We build 2U storage servers and need a hot-swap triple fan module that stands between the drives and the main board.
It goes into new servers and out as a spare, and our technicians change it while the server runs.

1. Air: with any one fan stopped, at least 20 l/s from the drives toward the board, against 150 Pa. That carries off about 350 W.
2. Swap: by hand, without tools, straight up and down. It must not seat the wrong way round. Printed lifting instructions must be visible from above.
3. Room: chassis walls 276 mm apart; the closed lid's stops are 74.5 mm above the flat floor. From the guides' centreline there are 35 mm toward the drives and 25 mm toward the board, with more at both ends for fingers.
4. Guides: one upright rib on each wall, 7 mm deep. One is 7.4 mm thick and 55 mm tall, the other 4.4 mm and 50 mm.
5. Socket: a floating card-edge socket, 21.8 x 9.4 mm and 14.5 mm tall. Its centre is 172 mm from the thick guide's wall and 15.2 mm from the guides' centreline, toward the drives. It takes a 1.6 mm board edge, 17.4 mm wide and 8 mm deep, with 2 x 6 contacts at 2.54 mm and 3 A each. Mating takes up to 60 N. We'll wire it to suit you.
6. Power: 12 V, at most 5 A. Plugging in live must not disturb the supply. The server sets and reads each fan's speed.
7. Vibration upsets the drives, so as little as possible may reach the chassis.
8. Handling: 150 N down or 60 N up on either end, and 30 N on any grille. A 12 mm round-ended probe must not reach a blade. Servers ship with the module inside.
9. At most 700 g. Housing plastics to V-0.
10. Five years of continuous running. Used modules are refurbished with new fans.
11. 20,000 a year, mid-priced. The maker is a plastics moulder with hand assembly, and has no welding or wet gluing.

The designer's answer:

Positions are in mm: x from the first fan's axis, y back from the module's front, z up from the chassis floor.

**Moving the air with one fan dead**

1. Fan size. An 80 mm fan is taller than the 74.5 mm under the lid, so the fans are 60 mm square. A double fan, 56 mm thick, would make the module 72 mm deep in a 60 mm space. I choose 60 x 60 x 38 fans: 12 V, 18 W, 62 CFM (29.3 l/s) in free air and 820 Pa when shut off. Ball bearings suit the continuous running.

2. No flaps. A stopped fan lets air run back, and a flap behind each fan would prevent it. It would also add three moving pieces that can stick. On a straight fan curve, two fans give 2 x 29.3 x (1 - 150/820) = 47.9 l/s before losses. After the guards and the backflow I estimate 23 l/s, still to be tested. On that estimate I leave the flaps out; if the test shows less than 20 l/s, each fan must get one.

3. Fans grouped two and one. The socket's place fixes the board's place. The fan axes are at x = 0, 67.5 and 160, which leaves a bay between the second and third fans, directly above the socket.

4. The depth adds up as 3 front wall + 2 rubber + 38 fan + 2 squeezed foam + 7.2 duct + 1.8 cover = 54 mm.

**Keeping vibration from the drives**

5. Rubber mounts. Screws through the fans would carry vibration straight into the housing, and screws with rubber bushes mean many small parts. Instead each fan hangs on four silicone mounts that are pulled through and hold themselves: a head in the front wall, a collar behind it and a barb behind the fan's front flange. A fan weighs 78 + 45 = 123 g, or 0.30 N a mount. On the 4.3 mm shank that is 0.30/14.5 = 0.02 MPa.

6. Stops for shipping. Soft mounts alone would let a fan swing far in a drop. The ceiling and a rib below stop each fan after 1 to 1.6 mm; sideways the gaps are 1 to 2.9 mm.

7. Foam at the outlet. A 3 mm foam gasket on each fan meets a duct on the cover, which presses 1 mm into it. It seals the outlet without a hard contact, steadies the fan's rear end and pushes the cover back against its hooks.

**Dropping in blind, and only one way round**

8. Two guide slots, 8 and 5 mm wide. Their mouths flare by 2 mm a side. Reversed and held level, the narrow slot jams on the 7.4 mm guide with the floor still about 25 mm up, some 10 mm above the socket.

9. A funnel in the floor. The chassis walls alone leave 0.75 mm of end play each way. The funnel catches the socket's body up to 2.2 mm off centre, and its 22.2 x 9.8 throat leaves 0.2 mm a side. The throat centres the socket 3 mm before it reaches the board.

10. The board is the plug. A separate plug on leads would need its own mounting and more joints. The board's lower edge is a 17.4 mm tab at z = 6.5, so it goes 14.5 - 6.5 = 8 mm into the socket. The housing's floor then stops on the chassis.

11. Staggered fingers. They start 1.3 mm from the edge for ground, 2.3 for 12 V, 3.1 for signals and 3.9 for enable. The enable finger makes last, so that a transistor can then switch the fans on softly. On the way out it parts 1.6 mm before the supply. The transistor and a fuse for each fan are still to be added to the board. Two supply fingers share 4.5 A, so each carries 2.25 A.

12. Two screws hold the board on bosses 13 mm long. If they take the 60 N mating force alone, each root sees 30 x 13.8 = 414 N·mm on a section modulus of 31 mm³, or 13 MPa. Even doubled for the sharp corner at the root, that is about half of PC-ABS's yield of some 55 MPa. A notched rib just above the tab backs the board and centres it to 0.1 mm a side.

**A housing that is also handle and guard**

13. One moulded carrier. A folded steel box could have its guards punched, but would need a separate funnel and mounts for the board. At 20,000 a year one PC-ABS V0 moulding can include them all. The box's top and floor are 2.3 mm thick at the cover's seat and about 3 mm at the front, from 1 degree of draft.

14. Grips at both ends. Each ear has finger pockets 20.7 mm wide, open in front and behind. The far ear starts 18 mm behind the front, which leaves room for a thumb but makes its front pocket only 13 mm deep.

15. Guards. Each has a disc, one ring and four curved ribs. The widest gap is 8.3 mm in front and 8.6 mm behind.

16. A snap-on cover. Screws would cost time and welding is ruled out. Eight hooks catch by 0.6 mm in windows in the carrier. Near the top and floor the partitions stop at y = 36, so that the walls can flex. Three notches along the floor let a blade prise the cover off for new fans.

17. Leads. They run along the floor through gaps behind the partitions, and fins on the cover close these gaps.

**How each piece is made**

- Carrier: injection moulded along the fans' axis, with slides for top, floor and both ends. A pin gate feeds each guard disc.
- Rear cover: PC-ABS V0 in an open-and-shut mould. It parts at the hooks' catch faces, so the hooks need no slides.
- Fan mount: silicone, transfer moulded, split along its axis. The tail is moulded 30 mm longer to pull on.
- Fan gasket: self-adhesive foam, die cut; its narrowest web is 3.5 mm.
- Junction board: etched 1.6 mm FR4 with a bevelled tab; the headers are soldered through.
- Label: self-adhesive polycarbonate film, 0.25 mm thick, die cut, in a 0.3 mm recess.
- Bought: fans, four-way headers and plugs, and thread-forming screws.

**Order of assembly**

1. Pull twelve mounts into the carrier from the front.
2. Set the fans in from behind, draw the tails through and trim them.
3. Stick on the gaskets; the tails centre them.
4. Push the fan plugs onto the board while it is outside, then set it in and drive two screws.
5. Lay the leads in their gaps and snap the cover on.
6. Stick on the label, then test current, air direction and speed signals.

**Check against the brief**

- Air, 20 l/s with one fan stopped: to be tested; estimate 23. Without flaps the margin is modest.
- Swap without tools, straight up: met. Wrong way round: met, the narrow slot jams on the thick guide.
- Instructions: not yet met. A 176 x 37 mm label on top has room for them, but its print is still to be drawn.
- Room: met. Length 274.5 in 276; 32.3 of 35 mm toward the drives, as the mount heads stand 0.3 proud; 22 of 25 toward the board; height 73.5 under 74.5.
- Guides: met, with 0.6 mm of play in all at the ribs' roots and, after draft, 0.35 mm at their tips.
- Socket: met, 8 mm deep and 2.25 A on the most loaded contacts.
- Current: met at full speed, 4.5 A; the peak as the fans start is to be tested. Speed control and reading: to be tested.
- Live plugging: not yet met. The switching circuit is still to be drawn, and a very fast pull could part the supply before the transistor is off.
- Vibration and shipping: to be tested.
- 150 N, 60 N and 30 N handling loads: to be tested.
- Probe: met; it sinks in about 2 mm and stops, and the nearest rotor face is 6 mm in.
- Mass: met, about 610 g of 700: fans 3 x 123 = 369, housing about 220, the rest about 25. V-0 housing: met if the PC-ABS grade bought is rated V-0 at 1 mm, the thin edge of the ribs under the fans.
- Five years: to be tested. Refurbishing: the cover's release is to be tested; the mounts are renewed with the fans.
- Volume: the processes suit 20,000 a year. Price: not costed. No welding or wet glue: met.

There is no latch. Contact friction and weight hold the module down, and the lid limits any rise to 1 mm. Trimming twelve tails is also hand work that I accept to avoid fan screws.

design.py (build123d, millimetres) builds the pieces and their assembly, and ends with product, the parts list, where each made piece names the folder of its shop programs. Its other words: bodies: what moves as one, the first standing still; joins: how the copies of a body hold; joints: a tree, each at 0 in the pose drawn; cables: drawn only; order: each copy with the way it comes from, and how far; show: about six seconds of the product at work; part_of: the larger machine; yearly: how many are made in a year; spec: the ratings, loads, sizes and flows of such a product; tools: tool points with their payload.

FILE: design.py
"""Hot-swap triple fan module for a 2U storage server. Air enters at the front (-y); the module lifts out upward."""
import math

from build123d import *


# Carrier; x = 0 is the axis of fan 1, y = 0 the front face
HEIGHT, DEPTH = 73.5, 54
LEFT, RIGHT = -34.5, 194  # ends of the fan box
CORNER, EDGE = 7, 0.5  # radius of the ends' corners and of the front's edge
STEP_Z, STEP_X, FLOOR_X = 4.5, -24.5, -19  # the floor steps down to a channel for the leads
FRONT, WALL = 3, 2.3  # the sides thicken toward the front by their draft
RIB = 1.6
DRAFT, RIB_DRAFT, INSIDE_R = 1, 0.5, 0.8
FAN_X, AXIS_Z = (0, 67.5, 160), 39.5
SEAM_X, SEAM = 118.5, 0.4  # fine line down the blank panel
PARTITION_X = ((FAN_X[0] + FAN_X[1]) / 2, FAN_X[1] + 32.5, FAN_X[2] - 32.5)
RIB_END = 36  # the ribs end here, so that the walls can flex for the cover's hooks
TONGUE = (9.5, 60)  # between these heights a partition runs on, and keeps the leads down
LIP, SEAT_Y = 1.5, 47  # rebate for the cover
WINDOW_X, WINDOW, WINDOW_R = (-19, 34.5, 101, 178.5), (6.5, 3), 0.4
FLOOR_WINDOW_X = (-8, *WINDOW_X[1:])

# Ears, with the guide slots of the maker's own chassis
NEAR, SHOULDER = -57.5, 202.5
FAR, GRIP_TOP, SHOULDER_R = 217, 65, 1  # below its shoulder the far ear runs on as a second grip
EAR_Z, EAR_R, FAR_Y = 27.5, 4.5, 18
POCKET_Z = 30.5
SLOT_Y, SLOT_FLARE = 32, 2
NEAR_SLOT = (8, 62)  # width and top
FAR_SLOT = (5, 53.5)  # too narrow for the near guide, which keys the module
SLOT_DEEP = 7.5
WEB = 2  # round the slots and between the grip pockets
EARS = ((NEAR, LEFT, NEAR_SLOT, 0), (FAR, RIGHT, FAR_SLOT, FAR_Y))  # end, root, slot, front face

# Air openings and guards
OPENING, OPENING_R = 57, 32.3
DISC_R, RING_R = 13.7, 23.2
BAR, BAR_LAND = 2.4, 0.4  # width of ring and ribs, and the flat on their rounded face
SWIRL_START, SWIRL_R, SWIRL_ANGLE = DISC_R - 0.1, 30.5, 80  # a rib's arc starts just inside the disc's rim
PIP_D, PIP_H = 1.6, 0.3  # stub of the pin gate on each disc

# Top
RECESS = 0.3
LABEL_AT, LABEL, LABEL_R, LABEL_T = (89.5, 28.5), (176, 37), 3, 0.25
FIELD_AT, FIELD = (-31, 38.5), (14.5, 17.5)
ARROW_X, ARROW_R = (-46.5, 191.5), 2

# Fan 60: 60 x 60 x 38, holes on a 50 square
FAN_S, FAN_T, FAN_P, FAN_HOLE, FAN_FLANGE = 60, 38, 50, 4.3, 4
FAN_BORE, FAN_HUB, FAN_BASE, FAN_BLADES, FAN_STRUTS = 57, 32, 10, 7, 3
WIRE, WIRE_PITCH = 1.2, 1.3
VOLTS, FAN_AMPS = 12, 1.5
LANE_Y = (37.5, 40, 42.5)  # where each fan's leads run along the floor

# Fan mount
HEAD_D, HEAD_T, HEAD_SUNK, HEAD_PLAY = 12, 1.8, 1.5, 0.2
NECK_D, COLLAR_D, COLLAR_T = 4.5, 6.5, 2
NECK_LEAD = 0.7  # chamfer that leads the collar into the carrier's hole
BARB_D, BARB_L, TAIL_D, MOUNT_LAND = 6, 2.4, 3.2, 0.4
TAIL_PULL = 30  # the tail is moulded this much longer, and trimmed once the fan is on
SHANK_STRETCH = 0.4  # the shank is this much shorter than the fan's flange, and the neck 0.3 shorter than its seat
FAN_FLOAT = 1  # between a fan and its stops
FAN_Y = FRONT + COLLAR_T
FAN_BACK = FAN_Y + FAN_T

# Foam gasket between a fan's outlet and the cover's duct
GASKET_S, GASKET_R, GASKET_HOLE = 63, 6, 3.5
GASKET_BORE = FAN_BORE - 1  # the duct's rim stays on the foam when the fan sways
GASKET_T, GASKET_SQUEEZE = 3, 1

# Rear cover
COVER_T, COVER_RIB, COVER_PLAY = 1.8, 1.3, 0.2
COVER_BAR, COVER_GUARD = 1.8, 3.6  # width and depth of its guards' bars
COVER_Y = DEPTH - COVER_T
HOOK_W, HOOK_L, HOOK_LAND, HOOK_CATCH = 5.5, 2.6, 0.6, 0.6
KEEPER_Z, KEEPER_Y = (2.8, 9), 44  # fins that shut the leads in under the partitions
PRY, PRY_DEEP = (8, 1), 3  # notches for a blade, between the floor's hooks
PRY_X = [(a + b) / 2 for a, b in zip(FLOOR_WINDOW_X, FLOOR_WINDOW_X[1:])]

# Junction board behind the blank panel, parts toward the rear
BOARD, BOARD_T = (23, 63), 1.6
BOARD_AT = (sum(PARTITION_X[1:]) / 2, 16, 6.5)  # middle of its lower edge
SCREW_AT, SCREW_HOLE = ((0, 21), (0, 59)), 3.2
BOSS_D, PILOT_D = 6.4, 2.4
SCREW_D, SCREW_L = 2.9, 9.5
CRADLE_AT, CRADLE_PLAY = 11, 0.1  # a notched rib backs and centres the board just above its tab
PIN = 0.64
HEADER_Y, HEADER_PITCH, HEADER_DRILL = (31.5, 41.5, 51.5), 2.54, 1.19  # four-wire fan header, 2.54 pitch
HEADER, PLUG = (10.2, 5.8, 3.2), (10.8, 4.4, 12.8)
HEADER_X = [(k - 1.5) * HEADER_PITCH for k in range(4)]

# The board's tab is the module's plug: card edge, 2 x 6 gold fingers at 2.54 pitch, 3 A a contact
TAB, TAB_CHAMFER, TAB_R = (17.4, 9), 1, 1
BEVEL, BEVEL_ANGLE = 1.1, 20
FINGER_PITCH, FINGER_W = 2.54, 1.7
FINGER_START = {"ground": 1.3, "supply": 2.3, "signal": 3.1, "enable": 3.9}  # from the edge: ground makes first, enable last
FINGER_X = [(k - 2.5) * FINGER_PITCH for k in range(6)]

# The server's floating card-edge socket; its body is centred in the floor's throat before its slot reaches the tab
HOST_SOCKET, HOST_DEEP, HOST_PLAY = (21.8, 9.4), 8, 0.2
FUNNEL_H, FUNNEL_ANGLE, THROAT_TOP = 3.5, 30, 4.5
THROAT = [size + 2 * HOST_PLAY for size in HOST_SOCKET]
THROAT_AT = (BOARD_AT[0], BOARD_AT[1] + BOARD_T / 2)

FAN_AT = [(x, AXIS_Z) for x in FAN_X]
MOUNT_AT = [(x + a * FAN_P / 2, AXIS_Z + b * FAN_P / 2) for x in FAN_X for b in (1, -1) for a in (-1, 1)]
BOARD_PLANE = Plane(BOARD_AT, x_dir=(-1, 0, 0), z_dir=(0, 1, 0))
PARTS_PLANE = BOARD_PLANE.offset(BOARD_T)
ON_FLOOR = (Align.CENTER, Align.CENTER, Align.MIN)


def across(y):
    """A sketch plane in x and z; it extrudes toward the front."""
    return Plane.XZ.offset(-y)


def lean(length, angle=DRAFT):
    return length * math.tan(math.radians(angle))


def rounded(corners):
    """A polygon from (x, z, radius)."""
    with BuildSketch() as shape:
        Polygon(*[c[:2] for c in corners], align=None)
        for x, z, radius in corners:
            if radius:
                fillet(shape.vertices().sort_by_distance((x, z, 0))[0], radius)
    return shape.sketch


def box_outline(inset=0):
    with BuildSketch() as outline:
        add(rounded([(LEFT, HEIGHT, 0), (LEFT, STEP_Z, CORNER), (STEP_X, STEP_Z, 0), (FLOOR_X, 0, 4), (RIGHT, 0, 0), (RIGHT, HEIGHT, CORNER)]))
        if inset:
            offset(amount=-inset, kind=Kind.INTERSECTION)
    return outline.sketch


def ear_outline(end, root, low=EAR_Z, inset=0):
    """An ear from its end to its root; the underside has draft for the end slide. The far ear steps down from its shoulder."""
    x, top = end + math.copysign(inset, root - end), HEIGHT - inset
    below = [(x, low + lean(abs(root - end)), EAR_R - inset), (root, low, 0), (root, top, 0)]
    if end < root:
        return rounded([(x, top, CORNER - inset), *below])
    step, grip = SHOULDER - inset, GRIP_TOP - inset
    return rounded([*below[::-1], (x, grip, CORNER - inset), (step, grip, SHOULDER_R + inset), (step, top, CORNER - inset)])


def slot_outline(width, top, grow=0):
    """A guide slot in y and z, with a flared mouth below."""
    half, mouth, below = width / 2 + grow, EAR_Z + 3 * SLOT_FLARE, EAR_Z - WEB
    side = [(half, top - width / 2), (half, mouth), (half + SLOT_FLARE, EAR_Z), (half + SLOT_FLARE, below)]
    with BuildSketch() as outline:
        with BuildLine():
            flanks = Polyline(*[(SLOT_Y - y, z) for y, z in side], *[(SLOT_Y + y, z) for y, z in side[::-1]])
            ThreePointArc(flanks @ 1, (SLOT_Y, top + grow), flanks @ 0)
        make_face()
    return outline.sketch


def guard(bar, deep, reach=None):
    """Disc, ring and four swirled ribs about z, their rounded face at z = 0; the ribs may end at the radius reach."""
    radius = (bar - BAR_LAND) / 2
    with BuildSketch() as section:
        Trapezoid(bar + 2 * lean(deep), deep, 90 - DRAFT, align=(Align.CENTER, Align.MAX))
        fillet(section.vertices().group_by(Axis.Y)[-1], radius)
    with BuildPart() as rib:
        with BuildSketch(Plane.XZ), Locations((SWIRL_R, 0)):
            add(section.sketch)
        revolve(revolution_arc=SWIRL_ANGLE)
    with BuildPart() as grille:
        Cone(DISC_R + lean(deep), DISC_R, deep, align=(Align.CENTER, Align.CENTER, Align.MAX))
        fillet(grille.edges().group_by(Axis.Z)[-1], radius)
        with BuildSketch(Plane.XZ), Locations((RING_R, 0)):
            add(section.sketch)
        revolve()
        with PolarLocations(0, 4), Locations((SWIRL_START - bar / 2 - SWIRL_R, 0)):
            add(rib.part)
        if reach:
            Cylinder(reach, 3 * deep, mode=Mode.INTERSECT)
    return grille.part


def fan_room():
    """The inside of the fan box, with the cover's rebate."""
    with BuildPart() as room:
        with BuildSketch(across(SEAT_Y)):
            add(box_outline(WALL))
        extrude(amount=SEAT_Y - FRONT, taper=DRAFT)
        fillet(room.faces().sort_by(Axis.Y)[0].edges(), INSIDE_R)
        with BuildSketch(across(DEPTH)):
            add(box_outline(LIP))
        extrude(amount=DEPTH - SEAT_Y, taper=DRAFT)
    return room.part


def grip_pocket(end, root, slot, y):
    """An ear's finger pocket that opens at the face y."""
    with BuildPart() as slot_wall:
        with BuildSketch(across(SLOT_Y)), Locations((end, HEIGHT / 2)):
            Rectangle(2 * (SLOT_DEEP + WEB), HEIGHT)
        extrude(amount=slot[0] / 2 + SLOT_FLARE + WEB, both=True, taper=DRAFT)
        extrude(Plane.YZ.offset(end) * slot_outline(*slot, WEB), root - end, dir=(1, 0, 0), mode=Mode.INTERSECT)
    with BuildPart() as pocket:
        with BuildSketch(across(y)):
            add(ear_outline(end, root, POCKET_Z, WALL))
        extrude(amount=abs(SLOT_Y - y) - WEB / 2, dir=(0, SLOT_Y - y, 0), taper=DRAFT)
        fillet(pocket.faces().filter_by(Axis.Y).sort_by(SortBy.AREA)[0].edges(), INSIDE_R)
        add(slot_wall.part, mode=Mode.SUBTRACT)
    return pocket.part


def thumb_room():
    """The room in front of the far ear; the box's end has draft there."""
    with BuildPart() as room:
        with BuildSketch():
            Polygon((RIGHT - lean(FAR_Y), 0), (FAR, 0), (FAR, FAR_Y), (RIGHT, FAR_Y), align=None)
        extrude(amount=HEIGHT)
    return room.part


def make_carrier():
    with BuildPart() as carrier:
        with BuildSketch(across(DEPTH)):
            add(ear_outline(FAR, RIGHT - CORNER))
        extrude(amount=DEPTH - FAR_Y)
        with BuildSketch(across(DEPTH)):
            add(box_outline())
            add(ear_outline(NEAR, LEFT))
        extrude(amount=DEPTH)
        add(thumb_room(), mode=Mode.SUBTRACT)
        fillet(carrier.faces().sort_by(Axis.Y)[0].edges(), EDGE)
        add(fan_room(), mode=Mode.SUBTRACT)

        # Each ear has a finger pocket in front and behind, and a guide slot
        for end, root, slot, front in EARS:
            add([grip_pocket(end, root, slot, y) for y in (front, DEPTH)], mode=Mode.SUBTRACT)
            with BuildSketch(Plane.YZ.offset(end)):
                add(slot_outline(*slot))
            extrude(amount=math.copysign(SLOT_DEEP, root - end), taper=DRAFT, mode=Mode.SUBTRACT)

        # Air openings, guards and the seats of the mounts
        with BuildSketch(across(0)):
            with Locations(*FAN_AT):
                Rectangle(OPENING, OPENING)
                Circle(OPENING_R, mode=Mode.INTERSECT)
            with Locations(*MOUNT_AT):
                Circle(HEAD_D / 2, mode=Mode.SUBTRACT)
        extrude(amount=-FRONT, taper=DRAFT, mode=Mode.SUBTRACT)
        with Locations(across(0)):
            with Locations(*FAN_AT):
                add(guard(BAR, FRONT))
                Cylinder(PIP_D / 2, PIP_H, align=ON_FLOOR)
            with Locations(*MOUNT_AT):
                CounterBoreHole(NECK_D / 2, HEAD_D / 2 + HEAD_PLAY, HEAD_SUNK, FRONT)
        with Locations(across(HEAD_SUNK)), Locations(*MOUNT_AT):
            CounterSinkHole(NECK_D / 2, NECK_D / 2 + NECK_LEAD, FRONT, 90)

        # Partitions, a stop rib under each fan, the throat's plinth, and the board's cradle and bosses
        partition, bay = RIB + 2 * lean(SEAT_Y - FRONT, RIB_DRAFT), PARTITION_X[2] - PARTITION_X[1]
        cradle = BOARD_AT[2] + CRADLE_AT
        for places, root, (low, high), end in (
                (PARTITION_X, partition, (LIP, HEIGHT - LIP), RIB_END),
                (PARTITION_X, partition, TONGUE, SEAT_Y - 1),
                (FAN_X, RIB, (LIP, AXIS_Z - FAN_S / 2 - FAN_FLOAT), RIB_END),
                (BOARD_AT[:1], bay, (LIP, THROAT_TOP), THROAT_AT[1] + THROAT[1] / 2 + WEB),
                (BOARD_AT[:1], bay, (cradle - RIB / 2, cradle + RIB / 2), BOARD_AT[1] + BOARD_T)):
            with BuildSketch(across(FRONT)), Locations(*[(x, (low + high) / 2) for x in places]):
                Rectangle(root, high - low)
            extrude(amount=FRONT - end, taper=RIB_DRAFT)
        with Locations(BOARD_PLANE), Locations((0, CRADLE_AT)):
            Box(BOARD[0] + 2 * CRADLE_PLAY, RIB, BOARD_T, align=ON_FLOOR, mode=Mode.SUBTRACT)
        for diameter, taper, mode in ((BOSS_D, -DRAFT, Mode.ADD), (PILOT_D, RIB_DRAFT, Mode.SUBTRACT)):
            with BuildSketch(BOARD_PLANE), Locations(*SCREW_AT):
                Circle(diameter / 2)
            extrude(amount=FRONT - BOARD_AT[1], taper=taper, mode=mode)

        # Funnel and throat for the server's socket; the plinth is cored in front of them
        mouth = [size + 2 * lean(FUNNEL_H, FUNNEL_ANGLE) for size in THROAT]
        core = THROAT_AT[1] - mouth[1] / 2 - WEB - FRONT
        for at, size, deep, taper in ((THROAT_AT, mouth, FUNNEL_H, FUNNEL_ANGLE), (THROAT_AT, THROAT, THROAT_TOP, 0),
                                      ((THROAT_AT[0], FRONT + core / 2), (THROAT[0], core), THROAT_TOP - WALL, DRAFT)):
            with BuildSketch(), Locations(at):
                Rectangle(*size)
            extrude(amount=deep, taper=taper, mode=Mode.SUBTRACT)

        # Snap windows; the gaskets hold the cover's hooks against their rear edges
        for places, z in ((WINDOW_X, HEIGHT), (FLOOR_WINDOW_X, 0)):
            with BuildSketch(Plane.XY.offset(z)), Locations(*[(x, COVER_Y - WINDOW[1] / 2) for x in places]):
                RectangleRounded(*WINDOW, WINDOW_R)
            extrude(amount=WALL, both=True, mode=Mode.SUBTRACT)

        # Label recess, symbol field, an arrow toward each slot, and two fine seams
        with BuildSketch(Plane.XY.offset(HEIGHT)):
            with Locations(LABEL_AT):
                RectangleRounded(LABEL[0] + 1, LABEL[1] + 1, LABEL_R + 0.5)
            with Locations(FIELD_AT):
                RectangleRounded(*FIELD, 1.5)
            for x, turn in zip(ARROW_X, (180, 0)):
                with Locations((x, SLOT_Y)):
                    RegularPolygon(ARROW_R, 3, rotation=turn)
        extrude(amount=-RECESS, mode=Mode.SUBTRACT)
        with Locations((SEAM_X, 0, HEIGHT / 2)):
            Box(SEAM, SEAM, HEIGHT, rotation=(0, 0, 45), mode=Mode.SUBTRACT)
        with Locations((NEAR + CORNER + SEAM, DEPTH / 2, HEIGHT)):
            Box(SEAM / 2, DEPTH, SEAM / 2, rotation=(0, 45, 0), mode=Mode.SUBTRACT)
    return carrier.part


def pry_notches():
    with BuildPart() as notches:
        with BuildSketch(across(DEPTH)), Locations(*[(x, LIP + COVER_PLAY) for x in PRY_X]):
            Rectangle(PRY[0], 2 * PRY[1])
        extrude(amount=PRY_DEEP, taper=DRAFT)
    return notches.part


def make_cover():
    edge, skirt = LIP + COVER_PLAY, COVER_Y - SEAT_Y - COVER_PLAY
    with BuildPart() as cover:
        with BuildSketch(across(COVER_Y)):
            add(box_outline(edge))
        extrude(amount=-COVER_T)
        extrude(across(COVER_Y) * box_outline(edge), skirt, taper=DRAFT)
        extrude(across(COVER_Y - skirt) * box_outline(edge + COVER_RIB), -skirt, taper=DRAFT, mode=Mode.SUBTRACT)

        # A duct behind each fan, which presses into its gasket and is tied to the skirt by ribs, and its guard
        duct, bore, outer = COVER_Y - FAN_BACK - GASKET_T + GASKET_SQUEEZE, OPENING / 2, OPENING / 2 + COVER_RIB
        with BuildSketch(across(COVER_Y)), Locations(*[(x, HEIGHT / 2) for x in FAN_X]):
            Rectangle(COVER_RIB, HEIGHT - 2 * edge - COVER_RIB)
        extrude(amount=skirt, taper=DRAFT)
        with Locations(across(COVER_Y)), Locations(*FAN_AT):
            Cone(outer, outer - lean(duct), duct, align=ON_FLOOR)
        with Locations(across(DEPTH - COVER_GUARD)), Locations(*FAN_AT):
            for turn in (0, 180):
                Cone(bore, bore + lean(duct), duct, rotation=(turn, 0, 0), align=ON_FLOOR, mode=Mode.SUBTRACT)
        with Locations(*[Location((x, DEPTH, z), (-90, 0, 0)) for x, z in FAN_AT]):
            add(guard(COVER_BAR, COVER_GUARD, (bore + outer) / 2))
        with BuildSketch(across(DEPTH - COVER_GUARD)), Locations(*FAN_AT):
            Circle(DISC_R - COVER_BAR)
        extrude(amount=COVER_T - COVER_GUARD, taper=DRAFT, mode=Mode.SUBTRACT)  # the discs are cored to the wall

        # Keepers for the leads, and pry notches with a pad behind each
        with BuildSketch(across(COVER_Y)), Locations(*[(x, sum(KEEPER_Z) / 2) for x in PARTITION_X]):
            Rectangle(COVER_RIB, KEEPER_Z[1] - KEEPER_Z[0])
        extrude(amount=COVER_Y - KEEPER_Y, taper=RIB_DRAFT)
        with BuildSketch(across(COVER_Y)), Locations(*[(x, edge + COVER_RIB + PRY[1] / 2) for x in PRY_X]):
            Rectangle(PRY[0] + 2 * COVER_RIB, PRY[1] + COVER_PLAY)
        extrude(amount=PRY_DEEP - COVER_T + COVER_RIB, taper=DRAFT)
        add(pry_notches(), mode=Mode.SUBTRACT)

        # Hooks: a ramp toward the front, a square catch behind
        for places, z, out in ((WINDOW_X, HEIGHT - edge, 1), (FLOOR_WINDOW_X, edge, -1)):
            root, tip = z - out * COVER_RIB / 2, z + out * (COVER_PLAY + HOOK_CATCH)
            with BuildSketch(*[Plane.YZ.offset(x) for x in places]):
                Polygon(*[(COVER_Y, root), (COVER_Y, tip), (COVER_Y - HOOK_LAND, tip), (COVER_Y - HOOK_L, z - out * 0.1), (COVER_Y - HOOK_L, root)][::out], align=None)
            extrude(amount=HOOK_W / 2, both=True)
    return cover.part


def make_mount(pull=0):
    """As trimmed, or as moulded with the length to pull on. Head and barb are drawn into what they press. z = 0 is the carrier's front."""
    barb, end = FAN_Y + FAN_FLANGE - SHANK_STRETCH, COVER_Y - FAN_FLOAT + pull
    with BuildPart() as mount:
        with BuildSketch(Plane.XZ):
            add(rounded([
                (0, 0.3, 0), (0.6, 0, 0), (HEAD_D / 2, 0, 0.4), (HEAD_D / 2, HEAD_T, 0),
                (NECK_D / 2, HEAD_T, 0.4), (NECK_D / 2, FRONT, 0),
                (COLLAR_D / 2, FRONT, 0), (COLLAR_D / 2, FRONT + MOUNT_LAND, 0), (BARB_D / 2 - 0.2, FAN_Y, 0),
                (FAN_HOLE / 2, FAN_Y, 0), (FAN_HOLE / 2, barb, 0),
                (BARB_D / 2, barb, 0), (BARB_D / 2, barb + MOUNT_LAND, 0), (TAIL_D / 2, barb + BARB_L, 0),
                (TAIL_D / 2, end, 0), (0, end, 0)]))
        revolve()
        if pull:
            chamfer(mount.edges().group_by(Axis.Z)[-1], 2 * MOUNT_LAND)
    return mount.part


def make_gasket():
    """Flame-retardant foam with adhesive on one side, at its free thickness; the mounts' tails centre it."""
    with BuildPart() as gasket:
        with BuildSketch():
            RectangleRounded(GASKET_S, GASKET_S, GASKET_R)
            Circle(GASKET_BORE / 2, mode=Mode.SUBTRACT)
            with GridLocations(FAN_P, FAN_P, 2, 2):
                Circle(GASKET_HOLE / 2, mode=Mode.SUBTRACT)
        extrude(amount=GASKET_T)
    return gasket.part


def make_label():
    with BuildPart() as label:
        with BuildSketch():
            RectangleRounded(*LABEL, LABEL_R)
        extrude(amount=LABEL_T)
    return label.part


def board_outline():
    half, tab = BOARD[0] / 2, TAB[0] / 2
    side = [(tab - TAB_CHAMFER, 0, 0), (tab, TAB_CHAMFER, 0), (tab, TAB[1], TAB_R), (half, TAB[1], 0), (half, BOARD[1], 0)]
    return rounded(side + [(-x, y, radius) for x, y, radius in side[::-1]])


def make_board():
    with BuildPart() as board:
        with BuildSketch():
            add(board_outline())
            for diameter, places in ((SCREW_HOLE, SCREW_AT), (HEADER_DRILL, [(x, y) for x in HEADER_X for y in HEADER_Y])):
                with Locations(*places):
                    Circle(diameter / 2, mode=Mode.SUBTRACT)
        extrude(amount=BOARD_T)
        with BuildSketch(Plane.YZ):
            for face, inward in ((0, 1), (BOARD_T, -1)):
                Polygon(*[(0, face), (BEVEL, face), (0, face + inward * lean(BEVEL, BEVEL_ANGLE))][::inward], align=None)
        extrude(amount=TAB[0] / 2, both=True, mode=Mode.SUBTRACT)
    return board.part

def make_fan_frame():
    """The outlet face lies on z = 0; the leads leave at -y in a channel of the wide strut."""
    with BuildPart() as frame:
        with BuildSketch(Plane.XY, Plane.XY.offset(FAN_T - FAN_FLANGE)):
            RectangleRounded(FAN_S, FAN_S, 4.2)
            with GridLocations(FAN_P, FAN_P, 2, 2):
                Circle(FAN_HOLE / 2, mode=Mode.SUBTRACT)
        extrude(amount=FAN_FLANGE)
        Cylinder(FAN_S / 2 - 0.2, FAN_T, align=ON_FLOOR)
        Cylinder(FAN_BORE / 2, FAN_T, align=ON_FLOOR, mode=Mode.SUBTRACT)
        Cylinder(FAN_HUB / 2, FAN_BASE, align=ON_FLOOR)  # the motor's base, with its driver inside
        with PolarLocations((FAN_BORE + FAN_HUB) / 4, FAN_STRUTS, start_angle=-90):
            Box((FAN_BORE - FAN_HUB) / 2 + 1, 2, FAN_BASE - 1, align=ON_FLOOR)
        with Locations((0, -(FAN_S + FAN_HUB) / 4 + 0.5, 0)):
            Box(5 * WIRE_PITCH, (FAN_S - FAN_HUB) / 2 + 1, FAN_FLANGE - 1, align=ON_FLOOR)
            Box(4 * WIRE_PITCH, (FAN_S - FAN_HUB) / 2 + 1, WIRE + 0.2, align=ON_FLOOR, mode=Mode.SUBTRACT)
    return frame.part


def make_fan_rotor():
    low, high, tip = FAN_BASE + 0.5, FAN_T - 1, FAN_BORE / 2 - 0.8
    tall = high - low - 5
    with BuildPart() as blade:
        for r, pitch in ((FAN_HUB / 2 - 3, 62), (tip + 1, 40)):
            c, s = math.cos(math.radians(pitch)), math.sin(math.radians(pitch))
            half = tall / s / 2
            with BuildSketch(Plane((r, 0, (low + high) / 2), (0, c, s), (1, 0, 0))):
                with BuildLine():
                    ThreePointArc((-half, 0), (0, half * 0.1 + 1.3), (half, 0))
                    ThreePointArc((half, 0), (0, half * 0.1), (-half, 0))
                make_face()
        loft()
        Cylinder(tip, FAN_T, align=ON_FLOOR, mode=Mode.INTERSECT)
    with BuildPart() as rotor:
        with Locations((0, 0, low)):
            Cylinder(FAN_HUB / 2, high - low, align=ON_FLOOR)
        fillet(rotor.edges().group_by(Axis.Z)[-1], 1)
        with PolarLocations(0, FAN_BLADES):
            add(blade.part)
        with BuildSketch(Plane.XY.offset(high)), PolarLocations(FAN_HUB / 2 - 3, 14):
            RectangleRounded(2.4, 4, 0.8)  # balancing pockets
        extrude(amount=-2, mode=Mode.SUBTRACT)
    return rotor.part


def make_header():
    with BuildPart() as header:
        Box(*HEADER, align=ON_FLOOR)
        with Locations((0, -HEADER[1] / 2, 0)):
            Box(3 * HEADER_PITCH, (HEADER[1] - PLUG[1]) / 2, 11, align=(Align.CENTER, Align.MIN, Align.MIN))  # the friction lock's wall, without its ramp
        with Locations(*[(x, 0, -3.4) for x in HEADER_X]):
            Box(PIN, PIN, 14.2, align=ON_FLOOR)
    return header.part


def make_plug():
    with BuildPart() as plug:
        Box(*PLUG, align=ON_FLOOR)
        with Locations(*[(x, 0) for x in HEADER_X]):
            Box(PIN - 0.04, PIN - 0.04, 8.5, align=ON_FLOOR, mode=Mode.SUBTRACT)  # the contacts grip the pins
    return plug.part


def make_screw():
    with BuildPart() as screw:
        with BuildSketch(Plane.XZ):
            add(rounded([(0, -SCREW_L, 0), (0.3, -SCREW_L, 0), (SCREW_D / 2, 2.3 - SCREW_L, 0), (SCREW_D / 2, 0, 0), (2.75, 0, 0), (2.75, 2.4, 1.2), (0, 2.4, 0)]))
        revolve()
        with Locations((0, 0, 2.4)), PolarLocations(0, 2, angular_range=180):
            Box(2.8, 0.6, 2.6, mode=Mode.SUBTRACT)
    return screw.part


def lead(fan, way):
    """One of a fan's four leads: down its strut, along the floor under the partitions' tongues, and up to its plug."""
    header, toward = HEADER_Y[fan], math.copysign(1, BOARD_AT[0] - FAN_X[fan])
    shift, bend = (way - 1.5) * WIRE_PITCH, 3
    x, y, lane = FAN_X[fan] + shift, FAN_BACK - WIRE / 2, LANE_Y[fan]
    edge = AXIS_Z - FAN_S / 2
    low = (edge + WALL) / 2 + toward * shift
    end = PARTS_PLANE.from_local_coords((HEADER_X[way], header, HEADER[2] + PLUG[2]))
    return [["frame", at, direction] for at, direction in (
        ([x, y, AXIS_Z - FAN_HUB / 2 + 1], [0, 0, -1]),
        ([x, y, edge], [0, 0, -1]),
        ([FAN_X[fan] + 2 * toward * bend, lane, low], [toward, 0, 0]),
        ([BOARD_AT[0] - 3 * toward * bend, lane, low], [toward, 0, 0]),
        ([end.X, lane, edge + 2 * bend], [0, 0, 1]),
        ([end.X, lane, end.Z - 2 * bend], [0, 0, 1]),
        (list(end), [0, -1, 0]))]


if __name__ == "__main__":
    mount, gasket, frame, rotor = make_mount(), make_gasket(), make_fan_frame(), make_fan_rotor()
    header, plug, screw = make_header(), make_plug(), make_screw()
    fans = [Location((x, FAN_BACK, z), (90, 0, 0)) for x, z in FAN_AT]
    parts = PARTS_PLANE.location
    assembly = Compound(children=[
        Location((0, 0, 0)) * make_carrier(),  # Carrier-1
        Location((0, 0, 0)) * make_cover(),  # Rear cover-1
        Location((*LABEL_AT, HEIGHT - RECESS)) * make_label(),  # Label-1
        *[Location((x, 0, z), (-90, 0, 0)) * mount for x, z in MOUNT_AT],  # Fan mount
        *[place * frame for place in fans],  # Fan frame
        *[place * rotor for place in fans],  # Fan rotor
        *[place * Pos(0, 0, -GASKET_T) * gasket for place in fans],  # Fan gasket
        BOARD_PLANE.location * make_board(),  # Junction board-1
        *[parts * Pos(0, y) * header for y in HEADER_Y],  # Fan header
        *[parts * Pos(0, y, HEADER[2]) * plug for y in HEADER_Y],  # Fan plug
        *[parts * Pos(*at) * screw for at in SCREW_AT],  # Board screw
    ])

# No flaps: at full speed two fans carry the duty against 150 Pa, and make up what runs back through a stopped one
FAN = "axial fan 60 x 60 x 38, 12 V 18 W 62 CFM 820 Pa, four-wire PWM, ball bearings"
FANS = (1, 2, 3)
REAR = [0, 1, 0]
product = {
    "name": "Hot-swap triple fan module",
    "yearly": 20000,
    "part_of": "2U rackmount storage server",
    "pieces": {
        "Carrier": {"folder": "carrier", "material": "PC-ABS V0", "finish": "#3c3d40 plastic"},
        "Rear cover": {"folder": "rear_cover", "material": "PC-ABS V0", "finish": "#3c3d40 plastic"},
        "Label": {"folder": "label", "material": "PC", "finish": "#5c626a plastic"},
        "Fan mount": {"folder": "fan_mount", "material": "silicone", "finish": "#808385 rubber"},
        "Fan gasket": {"folder": "fan_gasket", "material": "foam", "finish": "black rubber"},
        "Junction board": {"folder": "junction_board", "material": "FR4", "finish": "green plastic"},
        "Fan frame": {"bought": FAN, "material": "pbt, glass-filled", "finish": "black plastic", "grams": 78},
        "Fan rotor": {"bought": FAN, "material": "pbt, glass-filled, on a steel cup and ring magnet", "finish": "black plastic", "grams": 45},
        "Fan header": {"bought": "pin header 1x4, 2.54 mm pitch, friction lock, 4 A", "material": "pa6 with tinned brass pins", "finish": "white plastic", "grams": 0.5},
        "Fan plug": {"bought": "crimp plug 1x4, 2.54 mm pitch, 4 A", "material": "pa6 with phosphor bronze contacts", "finish": "white plastic", "grams": 0.6},
        "Board screw": {"bought": f"TAPPING {SCREW_D}x{SCREW_L}"},
    },
    "bodies": {"frame": ["Carrier-1"], **{f"rotor {n}": [f"Fan rotor-{n}"] for n in FANS}},
    "joins": [
        ["Rear cover-1", "Carrier-1", "snap"],
        ["Label-1", "Carrier-1", "glue"],  # the film's own adhesive
        *[[f"Fan mount-{k + 1}", other, "snap"] for k in range(len(MOUNT_AT)) for other in ("Carrier-1", f"Fan frame-{k // 4 + 1}")],
        *[[f"Fan gasket-{n}", f"Fan frame-{n}", "glue"] for n in FANS],  # the foam's own adhesive
        *[[f"Fan header-{n}", "Junction board-1", "solder"] for n in FANS],
        *[[f"Fan plug-{n}", f"Fan header-{n}", "press"] for n in FANS],
    ],
    "joints": [{"name": f"fan {n}", "type": "hinge", "on": "frame", "moves": f"rotor {n}", "at": [x, FAN_Y, AXIS_Z], "axis": [0, -1, 0]} for n, x in zip(FANS, FAN_X)],
    # Leads: ground, 12 V, tachometer, PWM; their slack for plugging is left out
    "cables": [{"d": WIRE, "finish": f"{colour} plastic", "through": lead(fan, way)} for fan in range(3) for way, colour in enumerate(("black", "red", "yellow", "blue"))],
    "order": [
        {"put": ["Carrier-1"]},
        {"put": [f"Fan mount-{k + 1}" for k in range(len(MOUNT_AT))], "from": [0, -1, 0], "travel": 55},
        *[{"put": [f"Fan frame-{n}", f"Fan rotor-{n}"], "from": REAR, "travel": 55} for n in FANS],
        {"put": [f"Fan gasket-{n}" for n in FANS], "from": REAR, "travel": 15},
        {"group": "board", "steps": [
            {"put": ["Junction board-1"]},
            {"put": [f"Fan header-{n}" for n in FANS], "from": REAR, "travel": 10},
            {"put": [f"Fan plug-{n}" for n in FANS], "from": REAR, "travel": 15}]},
        {"put": ["@board"], "from": REAR, "travel": 50},
        {"put": ["Board screw-1", "Board screw-2"], "from": REAR, "travel": 55},
        {"put": ["Rear cover-1"], "from": REAR, "travel": 15},
        {"put": ["Label-1"], "from": [0, 0, 1], "travel": 5},
    ],
    "show": [{"move": {f"fan {n}": 360 for n in FANS}, "seconds": 1.5}, {"move": {f"fan {n}": 2520 for n in FANS}, "seconds": 4.5, "steady": True}],
    "spec": {
        "size": [FAR - NEAR, DEPTH, HEIGHT],
        "volts": VOLTS, "watts": round(len(FANS) * VOLTS * FAN_AMPS), "grams": 600,
        "mates": [["Carrier-1", "fan 60 seat"], ["Fan frame-1", "fan 60"]],
        # No latch: its weight, the contacts' friction and the server's lid keep it down
        "swap": {"pull": [0, 0, 1], "grip": "Carrier-1", "tools": False},
        "air": {"in": [0, -1, 0], "watts": 350, "rise": 15},
        # A finger on each guard, the tab's mating force, a hand that pushes the module home by an ear, and one that pulls it by the far grip
        "loads": [
            {"on": "Carrier-1", "newtons": 30, "way": [0, 1, 0], "at": [FAN_X[0], 0, AXIS_Z]},
            {"on": "Rear cover-1", "newtons": 30, "way": [0, -1, 0], "at": [FAN_X[0], DEPTH, AXIS_Z]},
            {"on": "Junction board-1", "newtons": 60, "way": [0, 0, 1], "at": [*THROAT_AT, BOARD_AT[2]]},
            {"on": "Carrier-1", "newtons": 150, "way": [0, 0, -1], "at": [ARROW_X[0], DEPTH / 2, HEIGHT]},
            {"on": "Carrier-1", "newtons": 60, "way": [0, 0, 1], "at": [FAR - 2 * CORNER + WALL, SEAT_Y, GRIP_TOP - WALL]},
        ],
    },
}
